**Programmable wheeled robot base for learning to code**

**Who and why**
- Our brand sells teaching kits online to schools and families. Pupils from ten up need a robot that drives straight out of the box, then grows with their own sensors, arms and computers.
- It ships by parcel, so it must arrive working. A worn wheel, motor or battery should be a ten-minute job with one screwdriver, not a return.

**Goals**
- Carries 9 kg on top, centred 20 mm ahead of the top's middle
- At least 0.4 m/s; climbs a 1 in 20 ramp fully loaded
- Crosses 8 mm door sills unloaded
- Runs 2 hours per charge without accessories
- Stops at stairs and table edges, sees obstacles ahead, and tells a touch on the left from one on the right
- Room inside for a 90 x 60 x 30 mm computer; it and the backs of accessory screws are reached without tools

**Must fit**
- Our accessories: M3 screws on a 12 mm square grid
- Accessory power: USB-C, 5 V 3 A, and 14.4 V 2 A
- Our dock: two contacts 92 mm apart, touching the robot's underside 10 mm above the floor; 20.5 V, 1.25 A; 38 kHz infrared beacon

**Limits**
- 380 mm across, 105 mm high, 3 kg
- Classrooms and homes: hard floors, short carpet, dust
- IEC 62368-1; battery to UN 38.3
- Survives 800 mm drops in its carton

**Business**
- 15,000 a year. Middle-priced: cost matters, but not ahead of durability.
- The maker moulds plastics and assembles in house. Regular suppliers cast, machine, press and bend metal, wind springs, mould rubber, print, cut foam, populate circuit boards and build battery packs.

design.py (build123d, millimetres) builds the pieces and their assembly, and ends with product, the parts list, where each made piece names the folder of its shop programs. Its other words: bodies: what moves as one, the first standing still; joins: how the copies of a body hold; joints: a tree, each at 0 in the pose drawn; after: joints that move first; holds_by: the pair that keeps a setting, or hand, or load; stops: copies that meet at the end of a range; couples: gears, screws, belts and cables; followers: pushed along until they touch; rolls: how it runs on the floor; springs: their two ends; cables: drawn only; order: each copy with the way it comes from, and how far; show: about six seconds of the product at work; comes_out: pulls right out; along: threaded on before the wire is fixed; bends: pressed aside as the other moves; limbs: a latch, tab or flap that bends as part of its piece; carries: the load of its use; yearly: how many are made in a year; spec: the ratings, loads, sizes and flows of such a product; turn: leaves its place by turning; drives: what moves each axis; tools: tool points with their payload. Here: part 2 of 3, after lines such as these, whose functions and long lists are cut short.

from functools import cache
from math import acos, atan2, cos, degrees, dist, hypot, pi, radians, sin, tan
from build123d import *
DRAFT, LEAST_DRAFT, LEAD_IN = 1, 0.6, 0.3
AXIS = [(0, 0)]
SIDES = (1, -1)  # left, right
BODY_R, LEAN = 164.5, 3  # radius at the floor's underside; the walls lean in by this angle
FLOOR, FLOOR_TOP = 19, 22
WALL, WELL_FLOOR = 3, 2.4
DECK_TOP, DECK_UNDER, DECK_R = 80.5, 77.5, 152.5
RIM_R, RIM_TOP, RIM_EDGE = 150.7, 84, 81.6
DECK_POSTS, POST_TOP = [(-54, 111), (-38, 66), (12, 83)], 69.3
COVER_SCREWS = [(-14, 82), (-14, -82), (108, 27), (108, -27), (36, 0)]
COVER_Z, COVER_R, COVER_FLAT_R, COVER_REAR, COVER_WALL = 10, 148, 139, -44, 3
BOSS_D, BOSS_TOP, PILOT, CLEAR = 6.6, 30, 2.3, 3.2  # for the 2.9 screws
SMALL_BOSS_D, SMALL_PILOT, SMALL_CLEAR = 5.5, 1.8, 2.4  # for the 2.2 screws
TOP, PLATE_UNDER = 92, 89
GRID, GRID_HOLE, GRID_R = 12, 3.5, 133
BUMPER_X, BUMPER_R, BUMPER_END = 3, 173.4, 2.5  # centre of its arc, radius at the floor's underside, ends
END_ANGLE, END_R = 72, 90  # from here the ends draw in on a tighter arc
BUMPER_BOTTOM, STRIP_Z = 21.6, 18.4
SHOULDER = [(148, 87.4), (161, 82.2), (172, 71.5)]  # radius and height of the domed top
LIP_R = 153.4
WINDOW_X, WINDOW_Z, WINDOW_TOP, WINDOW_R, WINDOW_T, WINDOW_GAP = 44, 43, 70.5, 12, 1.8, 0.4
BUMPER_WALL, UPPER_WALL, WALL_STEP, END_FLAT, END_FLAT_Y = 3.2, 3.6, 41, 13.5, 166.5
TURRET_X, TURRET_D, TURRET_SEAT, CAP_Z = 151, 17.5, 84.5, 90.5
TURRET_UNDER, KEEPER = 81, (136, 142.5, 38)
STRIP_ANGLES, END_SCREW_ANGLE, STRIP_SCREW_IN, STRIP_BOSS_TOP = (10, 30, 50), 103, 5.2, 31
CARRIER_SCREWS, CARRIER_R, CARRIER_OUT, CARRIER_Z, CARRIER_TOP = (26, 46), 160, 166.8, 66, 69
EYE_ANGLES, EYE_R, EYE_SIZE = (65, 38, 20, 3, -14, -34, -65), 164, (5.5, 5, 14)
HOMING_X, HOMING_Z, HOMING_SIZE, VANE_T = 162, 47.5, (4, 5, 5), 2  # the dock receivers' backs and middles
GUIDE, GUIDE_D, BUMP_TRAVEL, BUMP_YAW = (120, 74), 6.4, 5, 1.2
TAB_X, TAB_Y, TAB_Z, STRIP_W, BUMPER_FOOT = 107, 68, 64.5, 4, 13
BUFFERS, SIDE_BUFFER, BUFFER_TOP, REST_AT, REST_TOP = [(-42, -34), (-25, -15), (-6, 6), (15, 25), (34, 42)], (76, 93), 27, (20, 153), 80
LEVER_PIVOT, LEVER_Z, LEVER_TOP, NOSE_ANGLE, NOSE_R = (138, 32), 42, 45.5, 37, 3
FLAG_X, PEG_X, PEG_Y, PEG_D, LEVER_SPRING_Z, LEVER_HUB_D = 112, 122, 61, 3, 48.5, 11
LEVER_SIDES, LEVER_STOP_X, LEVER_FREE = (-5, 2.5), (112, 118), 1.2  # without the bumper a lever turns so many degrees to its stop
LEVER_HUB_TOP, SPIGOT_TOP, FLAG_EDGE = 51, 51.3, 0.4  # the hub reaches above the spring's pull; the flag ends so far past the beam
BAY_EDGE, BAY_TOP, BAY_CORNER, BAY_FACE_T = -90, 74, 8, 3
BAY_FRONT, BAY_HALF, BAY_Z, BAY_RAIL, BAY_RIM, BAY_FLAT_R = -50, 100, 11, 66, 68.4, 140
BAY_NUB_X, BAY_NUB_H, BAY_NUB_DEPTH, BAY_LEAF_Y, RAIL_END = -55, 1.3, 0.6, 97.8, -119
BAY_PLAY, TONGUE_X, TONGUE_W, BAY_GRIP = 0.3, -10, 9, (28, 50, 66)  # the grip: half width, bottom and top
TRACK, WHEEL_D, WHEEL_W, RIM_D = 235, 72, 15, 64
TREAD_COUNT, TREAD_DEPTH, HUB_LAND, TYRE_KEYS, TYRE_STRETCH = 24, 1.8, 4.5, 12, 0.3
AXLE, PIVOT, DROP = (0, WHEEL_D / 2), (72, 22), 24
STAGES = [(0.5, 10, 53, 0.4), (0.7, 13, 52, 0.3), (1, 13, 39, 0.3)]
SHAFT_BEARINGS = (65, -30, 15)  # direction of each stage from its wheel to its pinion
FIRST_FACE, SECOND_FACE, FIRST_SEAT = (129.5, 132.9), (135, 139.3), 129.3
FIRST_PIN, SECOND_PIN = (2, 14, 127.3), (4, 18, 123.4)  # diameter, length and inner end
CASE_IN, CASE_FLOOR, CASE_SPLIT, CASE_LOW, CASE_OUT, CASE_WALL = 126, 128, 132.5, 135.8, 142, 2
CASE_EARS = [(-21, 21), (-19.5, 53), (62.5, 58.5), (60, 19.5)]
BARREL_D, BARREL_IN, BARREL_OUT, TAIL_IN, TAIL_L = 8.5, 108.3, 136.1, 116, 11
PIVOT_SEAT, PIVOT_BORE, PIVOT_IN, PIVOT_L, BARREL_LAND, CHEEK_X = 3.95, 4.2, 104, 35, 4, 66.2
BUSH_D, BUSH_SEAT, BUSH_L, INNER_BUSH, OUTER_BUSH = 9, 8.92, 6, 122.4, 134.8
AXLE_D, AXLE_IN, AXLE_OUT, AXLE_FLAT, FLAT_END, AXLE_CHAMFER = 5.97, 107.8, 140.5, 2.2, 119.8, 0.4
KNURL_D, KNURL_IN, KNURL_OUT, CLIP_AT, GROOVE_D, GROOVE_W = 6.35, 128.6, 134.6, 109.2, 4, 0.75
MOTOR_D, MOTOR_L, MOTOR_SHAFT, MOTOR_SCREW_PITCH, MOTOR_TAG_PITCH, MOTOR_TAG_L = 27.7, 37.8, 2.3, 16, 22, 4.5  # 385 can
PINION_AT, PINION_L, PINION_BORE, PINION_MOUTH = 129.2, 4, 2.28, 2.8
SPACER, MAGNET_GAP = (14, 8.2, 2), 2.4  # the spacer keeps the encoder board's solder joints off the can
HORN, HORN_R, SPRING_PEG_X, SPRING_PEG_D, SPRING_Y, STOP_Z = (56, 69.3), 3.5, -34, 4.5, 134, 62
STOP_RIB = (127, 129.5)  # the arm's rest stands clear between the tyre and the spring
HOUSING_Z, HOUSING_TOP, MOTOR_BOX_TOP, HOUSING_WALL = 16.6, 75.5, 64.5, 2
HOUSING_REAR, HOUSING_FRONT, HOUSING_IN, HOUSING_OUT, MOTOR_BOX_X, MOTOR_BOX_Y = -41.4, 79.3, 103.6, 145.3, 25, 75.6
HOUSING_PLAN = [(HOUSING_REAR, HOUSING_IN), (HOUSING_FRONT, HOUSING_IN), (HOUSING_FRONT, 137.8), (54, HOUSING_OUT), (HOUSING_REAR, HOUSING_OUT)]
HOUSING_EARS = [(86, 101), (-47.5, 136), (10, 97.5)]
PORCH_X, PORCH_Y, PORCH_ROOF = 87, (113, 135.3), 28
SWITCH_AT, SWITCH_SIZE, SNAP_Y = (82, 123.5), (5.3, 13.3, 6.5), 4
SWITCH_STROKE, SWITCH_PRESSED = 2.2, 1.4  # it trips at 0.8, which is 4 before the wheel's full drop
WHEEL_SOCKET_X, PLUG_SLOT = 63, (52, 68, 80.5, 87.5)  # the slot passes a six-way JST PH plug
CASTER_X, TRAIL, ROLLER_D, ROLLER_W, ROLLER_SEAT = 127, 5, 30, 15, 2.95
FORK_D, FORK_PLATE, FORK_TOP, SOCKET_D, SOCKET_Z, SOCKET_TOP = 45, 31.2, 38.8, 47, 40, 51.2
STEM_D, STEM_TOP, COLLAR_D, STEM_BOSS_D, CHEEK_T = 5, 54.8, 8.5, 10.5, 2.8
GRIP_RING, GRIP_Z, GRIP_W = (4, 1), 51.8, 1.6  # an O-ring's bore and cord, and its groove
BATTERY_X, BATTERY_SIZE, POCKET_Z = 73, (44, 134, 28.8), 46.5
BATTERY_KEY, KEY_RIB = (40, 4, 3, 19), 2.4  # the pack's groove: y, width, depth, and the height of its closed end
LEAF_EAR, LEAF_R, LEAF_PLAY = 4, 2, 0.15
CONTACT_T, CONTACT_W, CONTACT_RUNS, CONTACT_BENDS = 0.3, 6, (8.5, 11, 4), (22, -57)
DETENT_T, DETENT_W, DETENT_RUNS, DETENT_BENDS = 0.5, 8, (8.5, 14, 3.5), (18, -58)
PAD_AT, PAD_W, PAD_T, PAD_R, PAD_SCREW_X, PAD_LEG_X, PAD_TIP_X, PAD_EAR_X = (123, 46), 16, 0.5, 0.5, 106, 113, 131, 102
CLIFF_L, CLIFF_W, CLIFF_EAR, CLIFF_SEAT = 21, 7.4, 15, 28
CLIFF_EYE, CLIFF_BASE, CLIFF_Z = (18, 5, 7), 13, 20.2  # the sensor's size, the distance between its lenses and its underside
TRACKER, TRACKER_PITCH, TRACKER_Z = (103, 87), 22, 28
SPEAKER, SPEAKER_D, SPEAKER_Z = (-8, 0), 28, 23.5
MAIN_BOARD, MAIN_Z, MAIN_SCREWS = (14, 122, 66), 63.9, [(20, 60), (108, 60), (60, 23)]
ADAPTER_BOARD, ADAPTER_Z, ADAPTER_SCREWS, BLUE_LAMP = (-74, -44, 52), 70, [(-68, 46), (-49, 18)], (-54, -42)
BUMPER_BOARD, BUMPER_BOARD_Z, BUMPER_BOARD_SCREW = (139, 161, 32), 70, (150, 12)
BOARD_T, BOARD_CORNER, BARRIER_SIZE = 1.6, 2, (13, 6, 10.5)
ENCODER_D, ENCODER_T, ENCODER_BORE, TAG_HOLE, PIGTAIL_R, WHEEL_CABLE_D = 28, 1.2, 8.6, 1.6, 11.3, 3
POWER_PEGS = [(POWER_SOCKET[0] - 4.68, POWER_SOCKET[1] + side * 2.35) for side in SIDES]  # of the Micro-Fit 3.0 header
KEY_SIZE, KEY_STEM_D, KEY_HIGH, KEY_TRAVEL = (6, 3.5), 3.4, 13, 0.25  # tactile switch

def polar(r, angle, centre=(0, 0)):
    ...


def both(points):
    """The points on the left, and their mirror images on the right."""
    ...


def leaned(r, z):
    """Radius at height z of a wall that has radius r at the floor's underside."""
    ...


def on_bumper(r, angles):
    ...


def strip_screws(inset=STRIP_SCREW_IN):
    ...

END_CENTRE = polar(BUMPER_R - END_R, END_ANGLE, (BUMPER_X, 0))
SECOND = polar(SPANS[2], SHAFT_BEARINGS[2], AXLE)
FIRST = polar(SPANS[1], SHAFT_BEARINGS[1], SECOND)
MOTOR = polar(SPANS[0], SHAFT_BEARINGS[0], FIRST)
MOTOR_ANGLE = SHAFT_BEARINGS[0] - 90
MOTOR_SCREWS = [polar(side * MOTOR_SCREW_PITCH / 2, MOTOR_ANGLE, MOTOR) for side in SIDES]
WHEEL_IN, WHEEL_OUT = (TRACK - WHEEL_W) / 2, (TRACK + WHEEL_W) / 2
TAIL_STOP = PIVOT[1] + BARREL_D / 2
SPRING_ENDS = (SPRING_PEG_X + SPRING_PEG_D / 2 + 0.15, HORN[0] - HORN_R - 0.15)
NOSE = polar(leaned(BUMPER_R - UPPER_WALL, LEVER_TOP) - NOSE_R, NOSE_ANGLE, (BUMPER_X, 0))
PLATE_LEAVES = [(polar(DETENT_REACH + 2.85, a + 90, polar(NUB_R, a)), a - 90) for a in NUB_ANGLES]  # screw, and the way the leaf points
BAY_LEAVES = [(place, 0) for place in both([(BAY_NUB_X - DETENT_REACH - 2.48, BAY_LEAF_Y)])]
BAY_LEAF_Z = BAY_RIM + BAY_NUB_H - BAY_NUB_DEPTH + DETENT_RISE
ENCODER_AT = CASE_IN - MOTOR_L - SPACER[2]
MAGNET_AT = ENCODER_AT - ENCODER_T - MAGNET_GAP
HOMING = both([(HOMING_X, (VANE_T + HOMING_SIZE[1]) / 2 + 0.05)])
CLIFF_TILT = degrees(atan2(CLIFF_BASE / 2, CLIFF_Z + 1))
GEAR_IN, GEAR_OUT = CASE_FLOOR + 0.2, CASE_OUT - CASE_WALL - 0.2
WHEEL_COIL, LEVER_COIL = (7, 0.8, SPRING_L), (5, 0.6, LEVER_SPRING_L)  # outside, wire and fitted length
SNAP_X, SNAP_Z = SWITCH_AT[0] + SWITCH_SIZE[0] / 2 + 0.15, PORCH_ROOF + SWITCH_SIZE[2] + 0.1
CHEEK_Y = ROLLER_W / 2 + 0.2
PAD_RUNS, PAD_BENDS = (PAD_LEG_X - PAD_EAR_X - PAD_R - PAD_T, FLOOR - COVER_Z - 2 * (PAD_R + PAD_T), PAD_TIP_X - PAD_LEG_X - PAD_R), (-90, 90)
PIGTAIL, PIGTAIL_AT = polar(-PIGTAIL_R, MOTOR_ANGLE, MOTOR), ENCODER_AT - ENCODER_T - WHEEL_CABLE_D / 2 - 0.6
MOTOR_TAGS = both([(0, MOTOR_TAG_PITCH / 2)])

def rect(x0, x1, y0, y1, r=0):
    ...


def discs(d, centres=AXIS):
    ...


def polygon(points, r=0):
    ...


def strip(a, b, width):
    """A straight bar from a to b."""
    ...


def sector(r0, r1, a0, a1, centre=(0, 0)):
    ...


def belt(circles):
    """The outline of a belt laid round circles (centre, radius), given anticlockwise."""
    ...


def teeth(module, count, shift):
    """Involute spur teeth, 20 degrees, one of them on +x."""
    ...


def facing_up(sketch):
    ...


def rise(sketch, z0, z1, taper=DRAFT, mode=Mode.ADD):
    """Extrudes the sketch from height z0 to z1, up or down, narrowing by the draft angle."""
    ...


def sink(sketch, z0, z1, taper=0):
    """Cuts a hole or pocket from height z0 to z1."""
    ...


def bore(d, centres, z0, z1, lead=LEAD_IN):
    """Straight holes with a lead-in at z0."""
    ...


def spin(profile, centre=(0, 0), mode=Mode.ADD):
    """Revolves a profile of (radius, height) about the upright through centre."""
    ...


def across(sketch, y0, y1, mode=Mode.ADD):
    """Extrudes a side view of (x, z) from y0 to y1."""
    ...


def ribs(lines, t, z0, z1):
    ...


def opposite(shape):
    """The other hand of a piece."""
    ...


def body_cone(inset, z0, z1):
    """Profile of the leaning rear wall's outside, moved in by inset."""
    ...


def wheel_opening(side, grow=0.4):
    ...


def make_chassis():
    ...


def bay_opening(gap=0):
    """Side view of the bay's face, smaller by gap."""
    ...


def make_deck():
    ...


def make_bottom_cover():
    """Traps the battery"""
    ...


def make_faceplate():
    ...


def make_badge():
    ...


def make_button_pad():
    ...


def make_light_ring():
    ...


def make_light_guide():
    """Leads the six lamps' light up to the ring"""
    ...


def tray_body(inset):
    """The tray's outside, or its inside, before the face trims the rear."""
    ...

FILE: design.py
def make_bay_tray():
    """Open box with the same hole grid as the faceplate"""
    holes = [(-GRID * i, GRID * j) for i in range(5, 12) for j in range(-7, 8) if hypot(GRID * i, GRID * j) < BAY_FLAT_R - 4]
    with BuildPart() as p:
        add(tray_body(0))
        rise(rect(-200, BAY_FRONT - 0.5, -BAY_HALF - 4, BAY_HALF + 4, 2), BAY_RAIL, BAY_RIM)
        for side in SIDES:
            outer, inner = BAY_HALF - 0.05, BAY_HALF - TONGUE_W
            tongue = [(BAY_FRONT - 6, outer), (TONGUE_X - 8, outer), (TONGUE_X, outer - 2.5), (TONGUE_X, inner + 2), (BAY_FRONT - 6, inner - 2)]
            rise(polygon([(x, side * y) for x, y in tongue]), BAY_RAIL, BAY_RIM)
        add(tray_body(WALL), mode=Mode.SUBTRACT)
        spin(body_cone(BAY_FACE_T, 0, TOP), mode=Mode.INTERSECT)
        sink(rect(BAY_FRONT - 10, BAY_FRONT + 5, -58, 58), BAY_RIM, 60, 20)
        for side in SIDES:
            rise(rect(BAY_NUB_X - 2.5, BAY_NUB_X + 2.5, side * (BAY_HALF - WALL), side * (BAY_HALF + 1.6)), BAY_RIM, BAY_RIM + BAY_NUB_H, 52)
        sink(discs(GRID_HOLE, holes), BAY_Z, BAY_Z + WALL)
    return p.part


def make_bay_face():
    top = BAY_TOP - 0.55
    with BuildPart() as p:
        spin([(leaned(BODY_R - inset, z), z) for inset, z in ((0, FLOOR), (0, top), (BAY_FACE_T, top - 0.15), (BAY_FACE_T, FLOOR + 0.15))])
        across(bay_opening(0.5), -200, 200, Mode.INTERSECT)
        # Finger grip at the height of the rails
        half, low, high = BAY_GRIP
        extrude(Plane.YZ.offset(-BODY_R + 12) * rect(-half, half, low, high, 7), amount=-14, taper=DRAFT, mode=Mode.SUBTRACT)
        # Pegs that locate the tray's side walls for welding
        for side in SIDES:
            for z in (30, 58):
                y = side * (BAY_HALF - WALL - 1.7 - (BAY_RIM - z) * tan(radians(DRAFT)))
                x = -((leaned(BODY_R - BAY_FACE_T, z) ** 2 - y**2) ** 0.5)
                with Locations(Plane((x - 1.3, y, z), z_dir=(1, 0, 0))):
                    Cone(1.6, 1.5, 6, align=(Align.CENTER, Align.CENTER, Align.MIN))
    return p.part


# ---------------------------------------------------------------- bumper


def bumper_plan(inset, z):
    """Outline at height z, moved in by inset and carried on past the ends."""
    r, small = leaned(BUMPER_R - inset, z), leaned(END_R - inset, z)
    with BuildSketch() as s:
        with BuildLine():
            ThreePointArc(*(polar(r, a, (BUMPER_X, 0)) for a in (-END_ANGLE, 0, END_ANGLE)))
            ends = [ThreePointArc(*(polar(small, side * a, (END_CENTRE[0], side * END_CENTRE[1])) for a in (END_ANGLE, 95, 120))) for side in SIDES]
            Line(ends[0] @ 1, ends[1] @ 1)
        make_face()
    return facing_up(s.sketch)


def shoulder(inset):
    with BuildSketch() as s:
        with BuildLine():
            arc = ThreePointArc(*((r - inset * dr, z - inset * dz) for (r, z), (dr, dz) in zip(SHOULDER, ((0.2, 1), (0.53, 0.85), (0.8, 0.6)))))
            Polyline(arc @ 1, (180, 55), (180, 0), (0, 0), (0, (arc @ 0).Y), arc @ 0)
        make_face()
    return s.sketch


@cache
def bumper_body(inset, z0=BUMPER_BOTTOM, z1=TOP):
    with BuildPart() as p:
        rise(bumper_plan(inset, z0), z0, z1, LEAN)
    return p.part


@cache
def bumper_room():
    walls = [(BUMPER_WALL, BUMPER_BOTTOM, WALL_STEP), (UPPER_WALL, WALL_STEP, TOP)]
    with BuildPart() as p:
        add([bumper_body(inset, z0, z1) for inset, z0, z1 in walls])
        # Behind the last screws the inside runs straight, so that it draws to the rear
        across(polygon([(-50, 0), (END_FLAT, 0), (END_FLAT + 1, TOP), (-50, TOP)]), -200, 200, Mode.SUBTRACT)
        for inset, z0, z1 in walls:
            y = leaned(END_FLAT_Y - inset, z0)
            rise(polygon([(-10, -y - 0.5), (20, -y), (20, y), (-10, y + 0.5)]), z0, z1, LEAN)
        spin(shoulder(2.7), (BUMPER_X, 0), Mode.INTERSECT)
    return p.part


def window_outline(gap=0):
    return rect(WINDOW_X + gap, 220, WINDOW_Z + gap, WINDOW_TOP - gap, WINDOW_R - gap)


@cache
def window_recess():
    """The window's seat and the sensors' apertures behind it."""
    with BuildPart() as p:
        across(window_outline(), -200, 200)
        add(bumper_body(WINDOW_T + 0.05), mode=Mode.SUBTRACT)
        # Apertures
        for side in SIDES:
            with Locations((BUMPER_X + EYE_R + 4.5, side * (HOMING[0][1] + 0.5), HOMING_Z)):
                Box(12, HOMING_SIZE[1] + 1, HOMING_SIZE[2])
        for a in EYE_ANGLES:
            x, y = polar(EYE_R + 4.5, a, (BUMPER_X, 0))
            with Locations(Plane((x, y, CARRIER_Z - EYE_SIZE[2] / 2), x_dir=(0, 0, 1), z_dir=(1, 0, 0) if abs(a) < 45 else (0, 1, 0))):
                Box(EYE_SIZE[2] + 1, 8, 12)
    return p.part


def strip_bosses(d):
    """Bosses along the lower edge, each run into the wall."""
    spots = zip(strip_screws(), strip_screws(STRIP_SCREW_IN - 1.6))
    return Sketch([belt([(a, d / 2), (b, d / 2 - 0.01)]).face() for a, b in spots])


def strip_tongues(gap):
    """They tie the strip to the shell along the flanks, where no screw has room"""
    band = bumper_plan(1.1 - gap, BUMPER_BOTTOM) - bumper_plan(2.1 + gap, BUMPER_BOTTOM)
    return facing_up(band & rect(16 - gap, 104 + gap, -200, 200))


def make_bumper_shell():
    turret, hangers = [(TURRET_X, 0)], on_bumper(CARRIER_R, CARRIER_SCREWS)
    with BuildPart() as p:
        add(bumper_body(0))
        add(bumper_room(), mode=Mode.SUBTRACT)
        rise(discs(SMALL_BOSS_D + 0.2, hangers), RIM_TOP, CARRIER_TOP)  # for the sensor carrier
        rise(discs(TURRET_D + 11, turret), RIM_TOP, TURRET_UNDER)  # backs the turret's seat
        spin(shoulder(0), (BUMPER_X, 0), Mode.INTERSECT)
        sink(discs(2 * LIP_R), TOP, DECK_TOP, LEAN - 2)
        across(polygon([(-50, 0), (BUMPER_END - 0.3, 0), (BUMPER_END + 0.7, 81), (BUMPER_END + 13, TOP), (-50, TOP)]), -200, 200, Mode.SUBTRACT)
        # Seat of the turret
        rise(discs(TURRET_D + 1.5, turret), TURRET_UNDER, TURRET_SEAT)
        sink(discs(TURRET_D + 1.7, turret), TOP, TURRET_SEAT, DRAFT)
        sink(discs(11.1, turret), TURRET_SEAT, DECK_TOP)
        add(window_recess(), mode=Mode.SUBTRACT)
        # Bosses for the lower strip, and the screws' holes
        rise(strip_bosses(SMALL_BOSS_D), STRIP_BOSS_TOP, BUMPER_BOTTOM)
        # The front pair have feet that ride over the chassis
        for x, y in strip_screws()[:2]:
            ribs([((x, y), (x - BUMPER_FOOT, y))], WALL, STRIP_BOSS_TOP, FLOOR_TOP + 0.3)
            across(polygon([(x - BUMPER_FOOT - 1, STRIP_BOSS_TOP - 0.4), (x - 3, STRIP_BOSS_TOP), (x - BUMPER_FOOT - 1, STRIP_BOSS_TOP)]), y - 2, y + 2, Mode.SUBTRACT)
        sink(discs(SMALL_PILOT, strip_screws()), BUMPER_BOTTOM, BUMPER_BOTTOM + 7.5)
        sink(discs(SMALL_PILOT, hangers), CARRIER_TOP, CARRIER_TOP + 8)
        sink(strip_tongues(0.1), BUMPER_BOTTOM, BUMPER_BOTTOM + 1.4)
    return p.part


def make_bumper_window():
    with BuildPart() as p:
        add(bumper_body(0))
        add(bumper_body(WINDOW_T), mode=Mode.SUBTRACT)
        across(window_outline(WINDOW_GAP), -200, 200, Mode.INTERSECT)
    return p.part


def make_bumper_strip():
    screws = strip_screws()
    with BuildPart() as p:
        rise(bumper_plan(0, BUMPER_BOTTOM), BUMPER_BOTTOM, STRIP_Z)
        fillet(p.edges().group_by(Axis.Z)[0].filter_by(GeomType.CIRCLE), 1.2)
        sink(bumper_plan(STRIP_W, BUMPER_BOTTOM), STRIP_Z, BUMPER_BOTTOM, DRAFT)
        sink(rect(-50, BUMPER_END, -200, 200), STRIP_Z, BUMPER_BOTTOM, DRAFT)
        # Notches let the chassis's lugs reach the shell
        for a, b in BUFFERS:
            sink(sector(160, BUMPER_R - BUMPER_WALL, a - 1.5, b + 1.5, (BUMPER_X, 0)), STRIP_Z, BUMPER_BOTTOM, DRAFT)
        rise(strip_tongues(0), BUMPER_BOTTOM, BUMPER_BOTTOM + 1.2, 0)
        # Screw eyes
        rise(discs(7.6, screws), BUMPER_BOTTOM, STRIP_Z)
        sink(discs(4.8, screws), STRIP_Z, STRIP_Z + 1.6)
        sink(discs(SMALL_CLEAR, screws), STRIP_Z, BUMPER_BOTTOM)
    return p.part


def make_sensor_carrier():
    """Holds the obstacle sensors and the bumper board, and hangs the bumper on its two slotted tabs"""
    centre, hangers, board = (BUMPER_X, 0), on_bumper(CARRIER_R, CARRIER_SCREWS), both([BUMPER_BOARD_SCREW])
    with BuildSketch() as plan:
        add(sector(CARRIER_R, CARRIER_OUT, -68, 68, centre))
        add(sector(140, 162, -9, 9, centre))
        add(discs(8, hangers))
        add([rect(TAB_X, 160, side * TAB_Y, side * 126, 2) for side in SIDES])
        add(rect(140, 146, -TAB_Y - 2, TAB_Y + 2))
        add(discs(2 * CARRIER_OUT, [centre]), mode=Mode.INTERSECT)
    with BuildPart() as p:
        rise(plan.sketch, CARRIER_TOP, CARRIER_Z)
        for side in SIDES:
            rise(rect(TAB_X + 0.2, 160, side * (TAB_Y + 0.2), side * (TAB_Y + 20), 2) & discs(2 * (CARRIER_R - 4), [centre]), CARRIER_Z, TAB_Z)
        # A vane on the centre line shades each dock receiver from the other's side; a web backs them
        foot = HOMING_Z - HOMING_SIZE[2] / 2
        slim = (CARRIER_Z - HOMING_Z) * tan(radians(LEAST_DRAFT))
        half, back = VANE_T / 2 + slim, HOMING_X + slim - 0.05
        rise(rect(back - 1, BUMPER_X + CARRIER_OUT - 0.2, -half, half) + rect(back - 2.2, back, -3, 3), CARRIER_Z, foot, LEAST_DRAFT)
        for a in EYE_ANGLES:
            fins = [Pos(*centre) * Rot(0, 0, a) * rect(CARRIER_R + 0.5, CARRIER_OUT - 0.4, side * (EYE_SIZE[1] / 2 + 0.05), side * (EYE_SIZE[1] / 2 + 1.65)) for side in SIDES]
            rise(fins[0] + fins[1], CARRIER_Z, CARRIER_Z - EYE_SIZE[2] - 1, LEAST_DRAFT)
        rise(discs(SMALL_BOSS_D, board), CARRIER_Z, BUMPER_BOARD_Z - 9)
        rise(discs(SMALL_BOSS_D, board), CARRIER_TOP, BUMPER_BOARD_Z)
        sink(discs(SMALL_PILOT, board), BUMPER_BOARD_Z, BUMPER_BOARD_Z - 7.5)
        sink(discs(SMALL_CLEAR, hangers), CARRIER_Z, CARRIER_TOP)
        for x, y in both([GUIDE]):
            r = GUIDE_D / 2
            sink(rect(x - r, x + BUMP_TRAVEL + r + 0.4, y - r - 0.2, y + r + 0.2, r - 0.3), CARRIER_TOP, TAB_Z, LEAST_DRAFT)
    return p.part


def make_turret_lens():
    """A conical mirror turns light from all round down to the receiver."""
    r = TURRET_D / 2
    with BuildPart() as p:
        spin([(0, TURRET_SEAT - 2.5), (5.45, TURRET_SEAT - 2.5), (5.5, TURRET_SEAT), (r + 0.6, TURRET_SEAT), (r + 0.55, TURRET_SEAT + 1.2), (r - 0.4, TURRET_SEAT + 1.6), (r - 0.6, CAP_Z), (r - 2.2, CAP_Z), (r - 2.25, CAP_Z - 1.5), (0.5, TURRET_SEAT - 0.5), (0, TURRET_SEAT - 0.5)])
    return p.part


def make_turret_cap():
    r = TURRET_D / 2
    with BuildPart() as p:
        spin([(0, CAP_Z), (r - 3.3, CAP_Z), (r - 3.2, CAP_Z - 1), (r - 2.35, CAP_Z - 1), (r - 2.3, CAP_Z), (r, CAP_Z), (r - 0.05, TOP - 0.3), (r - 0.35, TOP), (0, TOP)])
    return p.part


def make_left_bump_lever():
    """Its nose pushes the bumper forward, and its flag stands in a light barrier"""
    y = LEVER_PIVOT[1]
    with BuildPart() as p:
        rise(belt([(LEVER_PIVOT, LEVER_HUB_D / 2), (NOSE, NOSE_R)]), LEVER_TOP, LEVER_Z)
        rise(rect(FLAG_X - 2, LEVER_PIVOT[0], y + LEVER_SIDES[0], y + LEVER_SIDES[1], 1), LEVER_TOP, LEVER_Z)
        rise(discs(10, [LEVER_PIVOT]), LEVER_TOP, LEVER_HUB_TOP)
        rise(discs(PEG_D, [(PEG_X, y)]), LEVER_TOP, LEVER_SPRING_Z + 4, LEAST_DRAFT)
        rise(rect(FLAG_X - 1.2, FLAG_X + 1.2, y - 4.5, y + FLAG_EDGE), LEVER_TOP, MAIN_Z - 4.5, LEAST_DRAFT)
        sink(discs(6.2, [LEVER_PIVOT]), LEVER_Z, LEVER_HUB_TOP, LEAST_DRAFT)
        sink(discs(6.2 + 2 * LEAD_IN, [LEVER_PIVOT]), LEVER_Z, LEVER_Z + 2 * LEAD_IN, 45)
    return p.part


def make_right_bump_lever():
    return opposite(make_left_bump_lever())


# ---------------------------------------------------------------- wheel modules


def housing_body(inset):
    with BuildSketch() as plan:
        add(polygon(HOUSING_PLAN, 4))
        if inset:
            offset(amount=-inset)
    with BuildPart() as p:
        rise(plan.sketch, HOUSING_Z, HOUSING_TOP - inset, LEAST_DRAFT)
        rise(rect(MOTOR_BOX_X + inset, HOUSING_FRONT - inset, MOTOR_BOX_Y + inset, HOUSING_IN + 10, 4 - inset), HOUSING_Z, MOTOR_BOX_TOP - inset, LEAST_DRAFT)
        rise(rect(PIVOT[0], PORCH_X - inset, PORCH_Y[0] + inset, PORCH_Y[1] - inset), HOUSING_Z, TAIL_STOP if inset else PORCH_ROOF)
    return p.part


def snap_strips(x0, x1, half):
    return Sketch([rect(x0, x1, y - half, y + half).face() for y in (SWITCH_AT[1] - SNAP_Y, SWITCH_AT[1] + SNAP_Y)])


def pivot_hole(end):
    """Blind, with a lead-in where the pin enters."""
    r, mouth = PIVOT_SEAT / 2, PIVOT_IN + PIVOT_L
    profile = polygon([(0, PIVOT_IN), (r, PIVOT_IN), (r, mouth), (r + LEAD_IN, mouth + 2 * LEAD_IN), (r + LEAD_IN, end), (0, end)])
    with BuildPart() as p:
        revolve(Pos(PIVOT[0], 0, PIVOT[1]) * profile, Axis((PIVOT[0], 0, PIVOT[1]), (0, 1, 0)))
    return p.part


def make_left_wheel_housing():
    ceiling, (x, y), (long, wide, _) = HOUSING_TOP - HOUSING_WALL, SWITCH_AT, SWITCH_SIZE
    tabs = [(HOUSING_FRONT - 2, 101), (HOUSING_REAR + 1, 136), (10, HOUSING_IN + 1)]
    with BuildSketch() as flange:
        add(wheel_opening(1, 2.5))
        add([discs(10, [ear]) + strip(ear, root, 9.9) for ear, root in zip(HOUSING_EARS, tabs)])
    with BuildPart() as room:
        add(housing_body(HOUSING_WALL))
        # Cheeks with 3.3 of wall behind the pivot pin, a web that the pin is pressed home against, and the rib on which the arm rests
        sink(rect(CHEEK_X, HOUSING_FRONT, HOUSING_IN + 0.8, BARREL_IN + 0.2), ceiling, HOUSING_Z, LEAST_DRAFT)
        sink(rect(CHEEK_X, HOUSING_FRONT, BARREL_OUT - 0.2, HOUSING_OUT), ceiling, HOUSING_Z, LEAST_DRAFT)
        sink(rect(PIVOT[0] - 1.5, PIVOT[0] + 1.5, PIVOT_IN - 2.5, HOUSING_IN + 3), MOTOR_BOX_TOP, HOUSING_Z, LEAST_DRAFT)
        sink(rect(-6, 6, *STOP_RIB), ceiling, STOP_Z, LEAST_DRAFT)
    with BuildPart() as p:
        add(housing_body(0))
        rise(flange.sketch, HOUSING_Z, FLOOR)
        add(room.part, mode=Mode.SUBTRACT)
        sink(discs(CLEAR, HOUSING_EARS), HOUSING_Z, FLOOR)
        # Windows over the spring's hooks, and the shelf with its peg; between them the roof carries the robot
        for start, end in ((HOUSING_REAR + 2.3, SPRING_PEG_X + 10), (HORN[0] - 14, HORN[0] + 6)):
            sink(rect(start, end, SPRING_Y - 4.3, SPRING_Y + 4.3), HOUSING_TOP, HORN[1] - 3.7, DRAFT)
        rise(rect(HOUSING_REAR + 1.5, SPRING_PEG_X + 3.5, SPRING_Y - 3, SPRING_Y + 3), HORN[1] - 6.5, HORN[1] - 3.7)
        rise(discs(SPRING_PEG_D, [(SPRING_PEG_X, SPRING_Y)]), HORN[1] - 3.7, HOUSING_TOP, LEAST_DRAFT)
        # Seat of the drop switch, and two snap arms with windows under their barbs
        rise(rect(HOUSING_FRONT - 1.5, PORCH_X - 0.3, PORCH_Y[0] + 0.3, PORCH_Y[1] - 0.3), PORCH_ROOF, PORCH_ROOF + 2.5)
        sink(rect(x - long / 2 - 0.05, PORCH_X, y - wide / 2 - 0.15, y + wide / 2 + 0.15), PORCH_ROOF, PORCH_ROOF + 2.5)
        rise(snap_strips(SNAP_X - 0.7, SNAP_X + 1.3, 1.6), PORCH_ROOF, SNAP_Z + 1.8, LEAST_DRAFT)
        sink(snap_strips(SNAP_X - 1.2, SNAP_X, 1.9), TAIL_STOP, SNAP_Z, LEAST_DRAFT)
        across(polygon([(SNAP_X - 0.8, SNAP_Z + 0.3), (SNAP_X + 0.2, SNAP_Z + 2), (SNAP_X - 0.8, SNAP_Z + 2)]), *PORCH_Y, Mode.SUBTRACT)
        sink(discs(2.6, [SWITCH_AT]), TAIL_STOP, PORCH_ROOF)
        sink(rect(*PLUG_SLOT, 1.5), MOTOR_BOX_TOP - HOUSING_WALL, MOTOR_BOX_TOP)
        add(pivot_hole(HOUSING_OUT), mode=Mode.SUBTRACT)
    return p.part


def make_right_wheel_housing():
    return opposite(make_left_wheel_housing())


def tip_radius(stage, wheel):
    module, small, large, shift = STAGES[stage]
    return module * (large / 2 + 1 - shift if wheel else small / 2 + 1 + shift)


def case_plan(inset, tall=False):
    """The gearcase round all its gears; the tall part leaves out the first stage."""
    room = 1 + CASE_WALL - inset
    front = [(FIRST, tip_radius(1, False) + room)] if tall else [(FIRST, tip_radius(0, True) + room), (MOTOR, 12 + room)]
    return belt([(AXLE, tip_radius(2, True) + room), *front, (SECOND, tip_radius(1, True) + room)])


def make_right_inner_case():
    r = BARREL_D / 2
    with BuildPart() as p:
        rise(case_plan(0), CASE_SPLIT, CASE_IN)
        rise(discs(SMALL_BOSS_D + 0.5, CASE_EARS), CASE_SPLIT, CASE_IN)
        rise(rect(-4, 4, STOP_Z - 4, STOP_Z), CASE_SPLIT, CASE_IN, LEAST_DRAFT)
        # Pivot barrel on its web, with the tail that ends the drop
        rise(belt([(polar(8, -20, FIRST), 8), (PIVOT, r - 0.3), (polar(6, -40, MOTOR), 8)]), CASE_SPLIT, CASE_SPLIT - 3)
        rise(discs(BARREL_D, [PIVOT]), CASE_SPLIT, BARREL_IN, LEAST_DRAFT)
        rise(Pos(*PIVOT) * Rot(0, 0, -DROP) * rect(0.5, TAIL_L + 0.3, r - 3.6, r), CASE_SPLIT, TAIL_IN, LEAST_DRAFT)
        # Grease lip and the gears' room
        rise(case_plan(1.05), CASE_SPLIT, CASE_SPLIT + 1)
        sink(case_plan(CASE_WALL), CASE_SPLIT + 1, CASE_FLOOR, DRAFT)
        # Seats of the motor, the bush and the pins; the closed case and its gears shut bush and pins in
        rise(discs(BUSH_D + 4, [AXLE]), CASE_IN, INNER_BUSH - 1.9)
        bore(BUSH_SEAT, [AXLE], CASE_FLOOR, INNER_BUSH)
        sink(discs(6.6, [AXLE]), INNER_BUSH, INNER_BUSH - 1.9)
        rise(discs(5.5, [FIRST]), CASE_FLOOR, FIRST_SEAT)
        bore(FIRST_PIN[0] - 0.02, [FIRST], FIRST_SEAT, FIRST_PIN[2])
        rise(discs(6.4, [SECOND]), CASE_IN, SECOND_PIN[2] - 1.2)
        bore(SECOND_PIN[0] - 0.03, [SECOND], CASE_FLOOR, SECOND_PIN[2])
        bore(10.1, [MOTOR], CASE_IN, CASE_FLOOR)
        sink(discs(2.7, MOTOR_SCREWS), CASE_IN, CASE_FLOOR)
        sink(discs(SMALL_PILOT, CASE_EARS), CASE_IN, CASE_SPLIT)
        sink(discs(5, [PIVOT]), CASE_SPLIT, BARREL_IN + BARREL_LAND, LEAST_DRAFT)
        sink(discs(PIVOT_BORE, [PIVOT]), BARREL_IN, BARREL_IN + BARREL_LAND)
        sink(discs(PIVOT_BORE + LEAD_IN, [PIVOT]), BARREL_IN + BARREL_LAND, BARREL_IN + BARREL_LAND - LEAD_IN, 30)
    return p.part


def make_left_inner_case():
    return opposite(make_right_inner_case())


def make_right_outer_case():
    with BuildPart() as p:
        rise(case_plan(0), CASE_SPLIT, CASE_LOW)
        rise(case_plan(0, tall=True), CASE_SPLIT, CASE_OUT)
        rise(discs(SMALL_BOSS_D + 0.5, CASE_EARS), CASE_SPLIT, CASE_LOW)
        rise(belt([((HORN[0] + 1, 58.5), HORN_R), (HORN, HORN_R)]), CASE_SPLIT, CASE_LOW - 0.3)
        rise(belt([(CASE_EARS[3], 2.5), (PIVOT, 3.5), (polar(12, 0, FIRST), 3)]), CASE_SPLIT, CASE_LOW - 0.6)
        rise(discs(BARREL_D, [PIVOT]), CASE_SPLIT, BARREL_OUT)
        bore(PIVOT_BORE, [PIVOT], BARREL_OUT, CASE_SPLIT)
        sink(case_plan(0.95), CASE_SPLIT, CASE_LOW - CASE_WALL, DRAFT)
        sink(case_plan(CASE_WALL, tall=True), CASE_SPLIT, CASE_OUT - CASE_WALL, DRAFT)
        rise(discs(BUSH_D + 3.6, [AXLE]), CASE_OUT - CASE_WALL, OUTER_BUSH + 0.2)
        bore(BUSH_SEAT, [AXLE], OUTER_BUSH + 0.2, OUTER_BUSH + BUSH_L)
        for (d, long, start), place in ((FIRST_PIN, FIRST), (SECOND_PIN, SECOND)):
            rise(discs(d + 4, [place]), CASE_OUT, CASE_OUT + 0.5)
            bore(d + 0.05, [place], CASE_OUT - CASE_WALL, start + long + 0.1)
        sink(discs(SMALL_CLEAR, [*CASE_EARS, HORN]), CASE_SPLIT, CASE_LOW)
    return p.part


def make_left_outer_case():
    return opposite(make_right_outer_case())


def stage_teeth(stage, wheel):
    module, small, large, shift = STAGES[stage]
    return teeth(module, large, -shift) if wheel else teeth(module, small, shift)


def make_pinion():
    with BuildPart() as p:
        rise(stage_teeth(0, False), 0, PINION_L, 0)
        sink(discs(PINION_BORE), 0, PINION_L)
        sink(discs(PINION_MOUTH), 0, 0.5, 45)
    return p.part


def make_first_gear():
    with BuildPart() as p:
        rise(stage_teeth(0, True), *FIRST_FACE, 0)
        sink(discs(21) - discs(7), FIRST_FACE[0], FIRST_FACE[0] + 1.4, LEAN)
        rise(stage_teeth(1, False), FIRST_FACE[1], GEAR_OUT, 0)
        bore(FIRST_PIN[0] + 0.15, AXIS, FIRST_FACE[0], GEAR_OUT)
    return p.part


def make_second_gear():
    with BuildPart() as p:
        rise(stage_teeth(1, True), *SECOND_FACE, 0)
        sink(discs(29.5) - discs(8.5), SECOND_FACE[1], SECOND_FACE[1] - 2, LEAN)
        rise(stage_teeth(2, False), SECOND_FACE[0], GEAR_IN, 0)
        rise(discs(8), SECOND_FACE[1], GEAR_OUT)
        bore(SECOND_PIN[0] + 0.15, AXIS, GEAR_IN, GEAR_OUT)
    return p.part


def make_output_gear():
    with BuildPart() as p:
        rise(stage_teeth(2, True), KNURL_IN, KNURL_OUT, 0)
        sink(discs(30.5) - discs(12), KNURL_IN, KNURL_IN + 1.7, LEAN)
        sink(discs(30.5) - discs(12), KNURL_OUT, KNURL_OUT - 1.7, LEAN)
        bore(KNURL_D - 0.08, AXIS, KNURL_IN, KNURL_OUT)
    return p.part


def make_axle():
    """Knurled under the output gear, with a flat for the hub and a groove for a DIN 6799 clip."""
    r, groove, c = AXLE_D / 2, GROOVE_D / 2, AXLE_CHAMFER
    with BuildPart() as p:
        spin([(0, AXLE_IN), (r - c, AXLE_IN), (r, AXLE_IN + c), (r, CLIP_AT), (groove, CLIP_AT), (groove, CLIP_AT + GROOVE_W), (r, CLIP_AT + GROOVE_W), (r, KNURL_IN), (KNURL_D / 2, KNURL_IN), (KNURL_D / 2, KNURL_OUT), (r, KNURL_OUT), (r, AXLE_OUT - c), (r - c, AXLE_OUT), (0, AXLE_OUT)])
        sink(rect(AXLE_FLAT, 5, -5, 5), AXLE_IN, FLAT_END)
    return p.part


def rim_section(grow):
    """The hub's rim with the ridge that keeps the tyre on."""
    r, middle = RIM_D / 2 + grow, TRACK / 2
    return [(r - 0.15, WHEEL_IN), (r, middle - 2), (r + 1, middle - 1), (r + 1.03, middle), (r + 1, middle + 1), (r, middle + 2), (r - 0.15, WHEEL_OUT)]


def tyre_keys(r0, r1, half):
    """Gaps in the hub's ridge, and the tyre's lugs in them."""
    return Sketch([(Rot(0, 0, 360 * (k + 0.5) / TYRE_KEYS) * rect(r0, r1, -half, half)).face() for k in range(TYRE_KEYS)])


def make_hub():
    keyed = lambda grow: discs(AXLE_D - 0.05 + 2 * grow) & rect(-5, AXLE_FLAT - 0.02 + grow, -5, 5)
    with BuildPart() as p:
        spin([(0, WHEEL_IN), *rim_section(0), (RIM_D / 2 - 2.2, WHEEL_OUT), (RIM_D / 2 - 2.5, WHEEL_IN + 2.2), (0, WHEEL_IN + 2.2)])
        rise(discs(12), WHEEL_IN + 2.2, FLAT_END)
        ribs([(polar(5, 60 * k), polar(RIM_D / 2 - 1.5, 60 * k)) for k in range(6)], 1.6, WHEEL_IN + 2.2, FLAT_END - 0.5)
        sink(tyre_keys(RIM_D / 2 + 0.05, RIM_D / 2 + 2, 2), TRACK / 2 - 2, TRACK / 2 + 2)
        sink(keyed(0), WHEEL_IN, FLAT_END)
        sink(keyed(0.05), FLAT_END, WHEEL_IN + HUB_LAND, LEAST_DRAFT)
        sink(keyed(0.4), FLAT_END, FLAT_END - 0.5, 45)
    return p.part


def make_tyre():
    """Moulded 1 % under the rim, and stretched on."""
    r = WHEEL_D / 2
    with BuildPart() as p:
        spin([*rim_section(-TYRE_STRETCH), (r - 1, WHEEL_OUT), (r, WHEEL_OUT - 1.5), (r, WHEEL_IN + 1.5), (r - 1, WHEEL_IN)])
        rise(tyre_keys(RIM_D / 2 - TYRE_STRETCH + 0.05, RIM_D / 2 + 1, 1.9), TRACK / 2 - 2.2, TRACK / 2 + 2.2, 0)
        for edge, way, phase in ((WHEEL_IN, 1, 0), (WHEEL_OUT, -1, 0.5)):
            notches = [(Rot(0, 0, 360 * (k + phase) / TREAD_COUNT) * rect(r - TREAD_DEPTH, r + 1, -2.2, 2.2)).face() for k in range(TREAD_COUNT)]
            sink(Sketch(notches), edge, edge + way * 6, LEAN)
    return p.part


def make_coil(outer, wire, length):
    with BuildPart() as p:
        rise(discs(outer) - discs(outer - 2 * wire), 0, length, 0)
    return p.part

def make_wheel_spring():
    """Its hooks reach 9.5 further, round the peg and through the horn"""
    return make_coil(*WHEEL_COIL)


def make_lever_spring():
    """Its hooks reach 6 further, round the two pegs"""
    return make_coil(*LEVER_COIL)


# ---------------------------------------------------------------- caster


def make_caster_fork():
    with BuildPart() as p:
        rise(discs(FORK_D), FORK_PLATE + 2.4, FLOOR + 1)
        sink(discs(FORK_D - 4.2), FLOOR + 1, FORK_PLATE, DRAFT)
        for side in SIDES:
            top, tip = rect(-13, 4, side * CHEEK_Y, side * (CHEEK_Y + CHEEK_T)), rect(-TRAIL - 3, -TRAIL + 3, side * (CHEEK_Y + 0.2), side * (CHEEK_Y + CHEEK_T - 0.2))
            loft([Pos(0, 0, FORK_PLATE) * top, Pos(0, 0, ROLLER_D / 2 - 4) * tip])
        rise(discs(STEM_BOSS_D), FORK_PLATE + 2.4, FORK_TOP)
        bore(STEM_D - 0.08, AXIS, FORK_TOP, FORK_PLATE)
        across(discs(ROLLER_SEAT, [(-TRAIL, ROLLER_D / 2)]), -12, 12, Mode.SUBTRACT)
    return p.part


def make_caster_roller():
    r, half = ROLLER_D / 2, ROLLER_W / 2
    with BuildPart() as p:
        with BuildSketch(Plane.XZ):
            with BuildLine():
                crown = ThreePointArc((r - 1.8, -half), (r, 0), (r - 1.8, half))
                Polyline(crown @ 1, (1.6, half), (1.6, -half), crown @ 0)
            make_face()
        revolve(axis=Axis.Z)
        for side in SIDES:
            sink(discs(ROLLER_D - 7.4) - discs(7.4), side * half, side * 1.3, DRAFT)
    return p.part


def stem_profile():
    r, collar = STEM_D / 2, COLLAR_D / 2
    return [(0, FORK_PLATE), (r - 0.3, FORK_PLATE), (r, FORK_PLATE + 0.6), (r, FORK_TOP), (collar, FORK_TOP), (collar, SOCKET_Z), (r, SOCKET_Z), (r, STEM_TOP - 1), (r - 0.6, STEM_TOP), (0, STEM_TOP)]


def make_caster_stem():
    """Knurled in the fork; its greased collar carries the robot's nose, and a grip ring in its groove lets the caster pull out by hand."""
    with BuildPart() as p:
        spin(stem_profile())
        sink(discs(COLLAR_D) - discs(GRIP_RING[0]), GRIP_Z - GRIP_W / 2, GRIP_Z + GRIP_W / 2)
    return p.part


# ---------------------------------------------------------------- contacts, sensor housings and boards


def bent_strip(start, runs, bends, radius, t):
    """Side view of a strip: its underside starts along +x, and bends up for a positive angle."""
    with BuildSketch() as s:
        with BuildLine():
            at, way, rims = (start[0], start[1] + t / 2), 0, []
            for run, bend in zip(runs, (*bends, 0)):
                end = polar(run, way, at)
                rims = rims or [polar(side * t / 2, way + 90, at) for side in SIDES]
                for side in SIDES:
                    Line(polar(side * t / 2, way + 90, at), polar(side * t / 2, way + 90, end))
                at = end
                if bend:
                    turn = 1 if bend > 0 else -1
                    centre = polar(radius + t / 2, way + 90 * turn, at)
                    for r in (radius, radius + t):
                        ThreePointArc(*(polar(r, way - 90 * turn + bend * f, centre) for f in (0, 0.5, 1)))
                    way += bend
                    at = polar(radius + t / 2, way - 90 * turn, centre)
            Line(*rims)
            Line(*(polar(side * t / 2, way + 90, at) for side in SIDES))
        make_face()
    return s.sketch


def make_leaf(t, width, runs, bends):
    with BuildPart() as p:
        across(bent_strip((-LEAF_EAR, 0), runs, bends, LEAF_R, t), -width / 2, width / 2)
        sink(discs(SMALL_CLEAR), 0, t)
    return p.part


def make_detent_leaf():
    return make_leaf(DETENT_T, DETENT_W, DETENT_RUNS, DETENT_BENDS)


def make_battery_contact():
    return make_leaf(CONTACT_T, CONTACT_W, CONTACT_RUNS, CONTACT_BENDS)


def make_charging_pad():
    with BuildPart() as p:
        across(bent_strip((PAD_EAR_X - PAD_SCREW_X, -PAD_T), PAD_RUNS, PAD_BENDS, PAD_R, PAD_T), -PAD_W / 2, PAD_W / 2)
        sink(discs(SMALL_CLEAR), -PAD_T, 0)
    return p.part


def make_cliff_housing():
    """Opaque, with one window for the emitter and one for the detector, so that light passes between them only by the floor."""
    long, wide, _ = CLIFF_EYE
    with BuildPart() as p:
        rise(rect(-CLIFF_L / 2, CLIFF_L / 2, -CLIFF_W / 2, CLIFF_W / 2, 1.5), CLIFF_SEAT, FLOOR, LEAST_DRAFT)
        rise(rect(-CLIFF_L / 2, CLIFF_EAR + 3.2, -CLIFF_W / 2, CLIFF_W / 2, 1.5), CLIFF_SEAT, CLIFF_SEAT + 1.5)
        sink(rect(-long / 2 - 0.2, long / 2 + 0.2, -wide / 2 - 0.15, wide / 2 + 0.15, 0.2), CLIFF_SEAT + 1.5, CLIFF_Z, LEAST_DRAFT)
        sink(discs(4, [(side * (CLIFF_BASE / 2 - 0.5), 0) for side in SIDES]), FLOOR, CLIFF_Z)
        sink(discs(SMALL_CLEAR, [(CLIFF_EAR, 0)]), CLIFF_SEAT, CLIFF_SEAT + 1.5)
    return p.part


def make_board(size, holes):
    with BuildPart() as p:
        rise(rect(size[0], size[1], -size[2], size[2], BOARD_CORNER), 0, BOARD_T, 0)
        sink(holes, 0, BOARD_T)
    return p.part


def make_main_board():
    return make_board(MAIN_BOARD, discs(CLEAR, both(MAIN_SCREWS)) + discs(3, POWER_PEGS))


def make_adapter_board():
    return make_board(ADAPTER_BOARD, discs(SMALL_CLEAR, both(ADAPTER_SCREWS)))


def make_bumper_board():
    return make_board(BUMPER_BOARD, discs(SMALL_CLEAR, both([BUMPER_BOARD_SCREW])))


def make_encoder_board():
    with BuildPart() as p:
        rise(discs(ENCODER_D), 0, ENCODER_T, 0)
        sink(discs(ENCODER_BORE) + discs(TAG_HOLE, MOTOR_TAGS), 0, ENCODER_T)
    return p.part


# ---------------------------------------------------------------- bought parts


def make_screw(d, length, head, high, point):
    """Pan head with a cross recess."""
    with BuildPart() as p:
        spin([(0, -length), (0.1 * d if point > 1 else 0.38 * d, -length), (d / 2, point - length), (d / 2, 0), (head / 2, 0), (head / 2, 0.58 * high), (0.33 * head, high), (0, high)])
        sink(rect(-0.27 * head, 0.27 * head, -0.3, 0.3) + rect(-0.3, 0.3, -0.27 * head, 0.27 * head), high, 0.45 * high)
    return p.part


def make_pin(d, length):
    with BuildPart() as p:
        rise(discs(d), 0, length, 0)
        chamfer(p.edges().filter_by(GeomType.CIRCLE), d / 10)
    return p.part


def make_ring(outer, bore, length):
    with BuildPart() as p:
        rise(discs(outer) - discs(bore), 0, length, 0)
    return p.part


def make_grip_ring():
    bore_d, cord = GRIP_RING
    with BuildPart() as p:
        Torus((bore_d + cord) / 2, cord / 2)
    return p.part


def make_clip():
    with BuildPart() as p:
        rise(discs(9) - discs(GROOVE_D) - rect(0, 5, -1.7, 1.7), 0, 0.7, 0)
    return p.part


def make_motor_can():
    with BuildPart() as p:
        rise(discs(MOTOR_D), -MOTOR_L, 0, 0)
        fillet(p.edges().filter_by(GeomType.CIRCLE), 1)
        rise(discs(10), 0, 2.8, 0)
        rise(discs(8), -MOTOR_L, -MOTOR_L - 2, 0)
        rise(discs(TAG_HOLE - 0.1, MOTOR_TAGS), -MOTOR_L, -MOTOR_L - MOTOR_TAG_L, 0)
        sink(discs(2.5, [(side * MOTOR_SCREW_PITCH / 2, 0) for side in SIDES]), 0, -4)
        sink(discs(MOTOR_SHAFT + 0.06), -MOTOR_L - 2, 2.8)
    return p.part


def make_motor_shaft():
    return make_pin(MOTOR_SHAFT, PINION_AT + PINION_L - MAGNET_AT + 2.5)


def make_switch_body():
    long, wide, high = SWITCH_SIZE
    with BuildPart() as p:
        rise(rect(-long / 2, long / 2, -wide / 2, wide / 2), 0, high, 0)
        rise(discs(0.9, [(0, -5), (0, 0), (0, 5)]), high, high + 3, 0)
        sink(discs(2.1), 0, 3 + SWITCH_STROKE)
    return p.part


def make_switch_plunger():
    return make_pin(2, PORCH_ROOF - TAIL_STOP + SWITCH_PRESSED + 3)


def make_cable_clamp():
    r = WHEEL_CABLE_D / 2
    with BuildPart() as p:
        across(rect(-r - 0.8, r + 0.8, 0, 2 * r + 1.4, 0.5) - discs(2 * r, [(0, r + 0.6)]), -1.5, 1.5)
    return p.part


def make_key_body():
    wide, high = KEY_SIZE
    with BuildPart() as p:
        rise(rect(-wide / 2, wide / 2, -wide / 2, wide / 2, 0.4), 0, high, 0)
        sink(discs(KEY_STEM_D + 0.08), high, 0.7)
    return p.part


def make_key_stem():
    return make_pin(KEY_STEM_D, KEY_HIGH - 1)


def make_eye():
    """An emitter and a detector one above the other in one holder; it looks along +x."""
    deep, wide, long = EYE_SIZE
    with BuildPart() as p:
        with Locations((-0.5, 0, 0)):
            Box(deep - 1, wide, long)
        with Locations(*(Plane((deep / 2 - 0.5, 0, side * 3.5), z_dir=(1, 0, 0)) for side in SIDES)):
            Cylinder(1.6, 1)
    return p.part


def make_cliff_sensor():
    """Emitter and detector lie in two bores that lean together, so that their beams cross on the floor and miss each other over a drop."""
    long, wide, high = CLIFF_EYE
    with BuildPart() as p:
        rise(rect(-long / 2, long / 2, -wide / 2, wide / 2, 0.3), 0, high, 0)
        with Locations(*(Location((side * CLIFF_BASE / 2, 0, 1), (0, side * CLIFF_TILT, 0)) for side in SIDES)):
            Cylinder(1.5, 6, mode=Mode.SUBTRACT)
    return p.part


def make_dock_receiver():
    """It looks along +x."""
    deep, wide, high = HOMING_SIZE
    with BuildPart() as p:
        Box(deep - 1, wide, high, align=(Align.MIN, Align.CENTER, Align.CENTER))
        with Locations(Plane((deep - 0.5, 0, 0), z_dir=(1, 0, 0))):
            Cylinder(1.6, 1)
    return p.part


def make_light_barrier():
    long, wide, high = BARRIER_SIZE
    with BuildPart() as p:
        rise(rect(-long / 2, long / 2, -wide / 2, wide / 2), 0, -high, 0)
        sink(rect(-2.5, 2.5, -wide, wide), -2.5, -high)
    return p.part


def make_battery():
    long, wide, high = BATTERY_SIZE
    with BuildPart() as p:
        rise(rect(-long / 2, long / 2, -wide / 2, wide / 2, 6), 0, high, 0)
        fillet(p.edges().group_by(Axis.Z)[-1] + p.edges().group_by(Axis.Z)[0], 2)
        y, slot, deep, end = BATTERY_KEY
        sink(rect(long / 2 - deep, long, y - slot / 2, y + slot / 2), high, end - BATTERY_Z)
    return p.part


def make_speaker():
    r = SPEAKER_D / 2
    with BuildPart() as p:
        spin([(r - 1.5, 0), (r, 0), (r, 2.5), (8, 3.5), (8, 6), (0, 6), (0, 1.5), (5, 1.5)])
    return p.part


def make_floor_tracker():
    with BuildPart() as p:
        rise(rect(-14.5, 14.5, -8, 8, 2), 0, 1.5, 0)
        rise(rect(-5, 5, -4.5, 4.5), 1.5, 4.5, 0)
        rise(discs(12), 0, COVER_Z + 2 - TRACKER_Z, 0)
        sink(discs(SMALL_CLEAR, [(side * TRACKER_PITCH / 2, 0) for side in SIDES]), 0, 1.5)
    return p.part


# ---------------------------------------------------------------- places


def at(point, z, angle=0):
    return Location((point[0], point[1], z), (0, 0, angle))


def hung(point, z, angle=0):
    """Upside down."""
    return at(point, z, angle) * Rot(180, 0, 0)


def on_side(side, point, level, angle=0, way=1):
    """At (x, z) in a wheel module, with z pointing outboard, or inboard for way -1."""
    x, z = polar(1, angle)
    return Location(Plane((point[0], side * level, point[1]), x_dir=(x, 0, z), z_dir=(0, side * way, 0)))


def along(start, way):
    return Location(Plane(start, z_dir=way))


def meshed(stage, wheel_angle):
    """The angle at which a stage's pinion stands in mesh with its wheel."""
    _, small, large, _ = STAGES[stage]
    return SHAFT_BEARINGS[stage] + 180 + ((SHAFT_BEARINGS[stage] - wheel_angle) * large + 180) / small


SECOND_ANGLE = meshed(2, 0)
FIRST_ANGLE = meshed(1, SECOND_ANGLE)
PINION_ANGLE = meshed(0, FIRST_ANGLE)
SWITCH_PLACES = both([SWITCH_AT])
PLUNGER_Z = TAIL_STOP - SWITCH_PRESSED
EYE_Z = CARRIER_Z - EYE_SIZE[2] / 2
BATTERY_Z = COVER_Z + COVER_WALL
LEAF_PLACES = [at(p, DECK_TOP, way) for p, way in PLATE_LEAVES] + [hung(p, BAY_LEAF_Z, way) for p, way in BAY_LEAVES]

if __name__ == "__main__":
    screw, small_screw, motor_screw = make_screw(2.9, 9.5, 5.5, 2.4, 2.3), make_screw(2.2, 8, 4.2, 1.8, 1.8), make_screw(2.5, 5, 5, 2.1, 0.3)
    washer, bush, magnet, clip = make_ring(9, CLEAR, 0.8), make_ring(BUSH_D, 6.02, BUSH_L), make_ring(16, MOTOR_SHAFT - 0.02, 2.5), make_clip()
    first_pin, second_pin, pivot_pin = make_pin(*FIRST_PIN[:2]), make_pin(*SECOND_PIN[:2]), make_pin(4, PIVOT_L)
    can, shaft, pinion, encoder = make_motor_can(), make_motor_shaft(), make_pinion(), make_encoder_board()
    first_gear, second_gear, output_gear = make_first_gear(), make_second_gear(), make_output_gear()
    axle, hub, tyre = make_axle(), make_hub(), make_tyre()
    wheel_spring, lever_spring, switch, plunger = make_wheel_spring(), make_lever_spring(), make_switch_body(), make_switch_plunger()
    eye, barrier, cliff_housing = make_eye(), make_light_barrier(), make_cliff_housing()
    cliff_sensor, receiver, spacer = make_cliff_sensor(), make_dock_receiver(), make_ring(*SPACER)
    key, key_stem, clamp = make_key_body(), make_key_stem(), make_cable_clamp()
    pad, contact, leaf = make_charging_pad(), make_battery_contact(), make_detent_leaf()
    home = Location((0, 0, 0))
    assembly = Compound(children=[
        home * make_chassis(),  # Chassis-1
        home * make_deck(),  # Deck-1
        home * make_bottom_cover(),  # Bottom cover-1
        home * make_light_guide(),  # Light guide-1
        *[at(p, POST_TOP + WELL_FLOOR) * screw for p in both(DECK_POSTS + [GUIDE])],  # Deck screw
        *[hung(p, HOUSING_Z) * screw for p in COVER_SCREWS],  # Cover screw
        home * make_faceplate(),  # Faceplate-1
        home * make_badge(),  # Badge-1
        home * make_button_pad(),  # Button pad-1
        home * make_light_ring(),  # Light ring-1
        home * make_bay_tray(),  # Bay tray-1
        home * make_bay_face(),  # Bay face-1
        *[place * leaf for place in LEAF_PLACES],  # Detent leaf
        *[place * Pos(0, 0, DETENT_T) * small_screw for place in LEAF_PLACES],  # Leaf screw
        home * make_bumper_shell(),  # Bumper shell-1
        home * make_bumper_window(),  # Bumper window-1
        home * make_bumper_strip(),  # Bumper strip-1
        home * make_sensor_carrier(),  # Sensor carrier-1
        at((TURRET_X, 0), 0) * make_turret_lens(),  # Turret lens-1
        at((TURRET_X, 0), 0) * make_turret_cap(),  # Turret cap-1
        *[at(polar(EYE_R, a, (BUMPER_X, 0)), EYE_Z, a) * eye for a in EYE_ANGLES],  # Obstacle sensor
        *[at(p, HOMING_Z) * receiver for p in HOMING],  # Dock receiver
        at((0, 0), BUMPER_BOARD_Z) * make_bumper_board(),  # Bumper board-1
        *[at(p, BUMPER_BOARD_Z + BOARD_T) * small_screw for p in both([BUMPER_BOARD_SCREW])],  # Bumper board screw
        *[hung(p, CARRIER_Z) * small_screw for p in on_bumper(CARRIER_R, CARRIER_SCREWS)],  # Carrier screw
        *[hung(p, STRIP_Z + 1.6) * small_screw for p in strip_screws()],  # Strip screw
        home * make_left_bump_lever(),  # Left bump lever-1
        home * make_right_bump_lever(),  # Right bump lever-1
        *[at(p, SPIGOT_TOP) * washer for p in both([LEVER_PIVOT])],  # Lever washer
        *[at(p, SPIGOT_TOP + 0.8) * screw for p in both([LEVER_PIVOT])],  # Lever screw
        *[along((PEG_X, s * (LEVER_PIVOT[1] + PEG_D / 2), LEVER_SPRING_Z), (0, s, 0)) * lever_spring for s in SIDES],  # Lever spring
        home * make_left_wheel_housing(),  # Left wheel housing-1
        home * make_right_wheel_housing(),  # Right wheel housing-1
        *[hung(p, HOUSING_Z) * screw for p in both(HOUSING_EARS)],  # Module screw
        *[on_side(s, PIVOT, PIVOT_IN) * pivot_pin for s in SIDES],  # Pivot pin
        *[along((SPRING_ENDS[0], s * SPRING_Y, HORN[1]), (1, 0, 0)) * wheel_spring for s in SIDES],  # Wheel spring
        *[at(p, PORCH_ROOF) * switch for p in SWITCH_PLACES],  # Drop switch
        *[at(p, PLUNGER_Z) * plunger for p in SWITCH_PLACES],  # Drop switch plunger
        on_side(1, (0, 0), 0) * make_left_inner_case(),  # Left inner case-1
        on_side(-1, (0, 0), 0) * make_right_inner_case(),  # Right inner case-1
        on_side(1, (0, 0), 0) * make_left_outer_case(),  # Left outer case-1
        on_side(-1, (0, 0), 0) * make_right_outer_case(),  # Right outer case-1
        *[on_side(s, p, CASE_LOW) * small_screw for p in CASE_EARS for s in SIDES],  # Case screw
        *[on_side(s, AXLE, level) * bush for level in (INNER_BUSH, OUTER_BUSH) for s in SIDES],  # Bush
        *[on_side(s, FIRST, FIRST_PIN[2]) * first_pin for s in SIDES],  # First pin
        *[on_side(s, SECOND, SECOND_PIN[2]) * second_pin for s in SIDES],  # Second pin
        *[on_side(s, MOTOR, CASE_IN, MOTOR_ANGLE) * can for s in SIDES],  # Motor
        *[on_side(s, MOTOR, MAGNET_AT - 2.5) * shaft for s in SIDES],  # Motor rotor
        *[on_side(s, p, CASE_FLOOR) * motor_screw for p in MOTOR_SCREWS for s in SIDES],  # Motor screw
        *[on_side(s, MOTOR, ENCODER_AT) * spacer for s in SIDES],  # Encoder spacer
        *[on_side(s, MOTOR, ENCODER_AT, MOTOR_ANGLE, -1) * encoder for s in SIDES],  # Encoder board
        *[on_side(s, (PIGTAIL[0], MOTOR[1] - 6.5), ENCODER_AT - ENCODER_T, 0, -1) * clamp for s in SIDES],  # Cable clamp
        *[on_side(s, MOTOR, MAGNET_AT, 0, -1) * magnet for s in SIDES],  # Encoder magnet
        *[on_side(s, MOTOR, PINION_AT, PINION_ANGLE) * pinion for s in SIDES],  # Pinion
        *[on_side(s, FIRST, 0, FIRST_ANGLE) * first_gear for s in SIDES],  # First gear
        *[on_side(s, SECOND, 0, SECOND_ANGLE) * second_gear for s in SIDES],  # Second gear
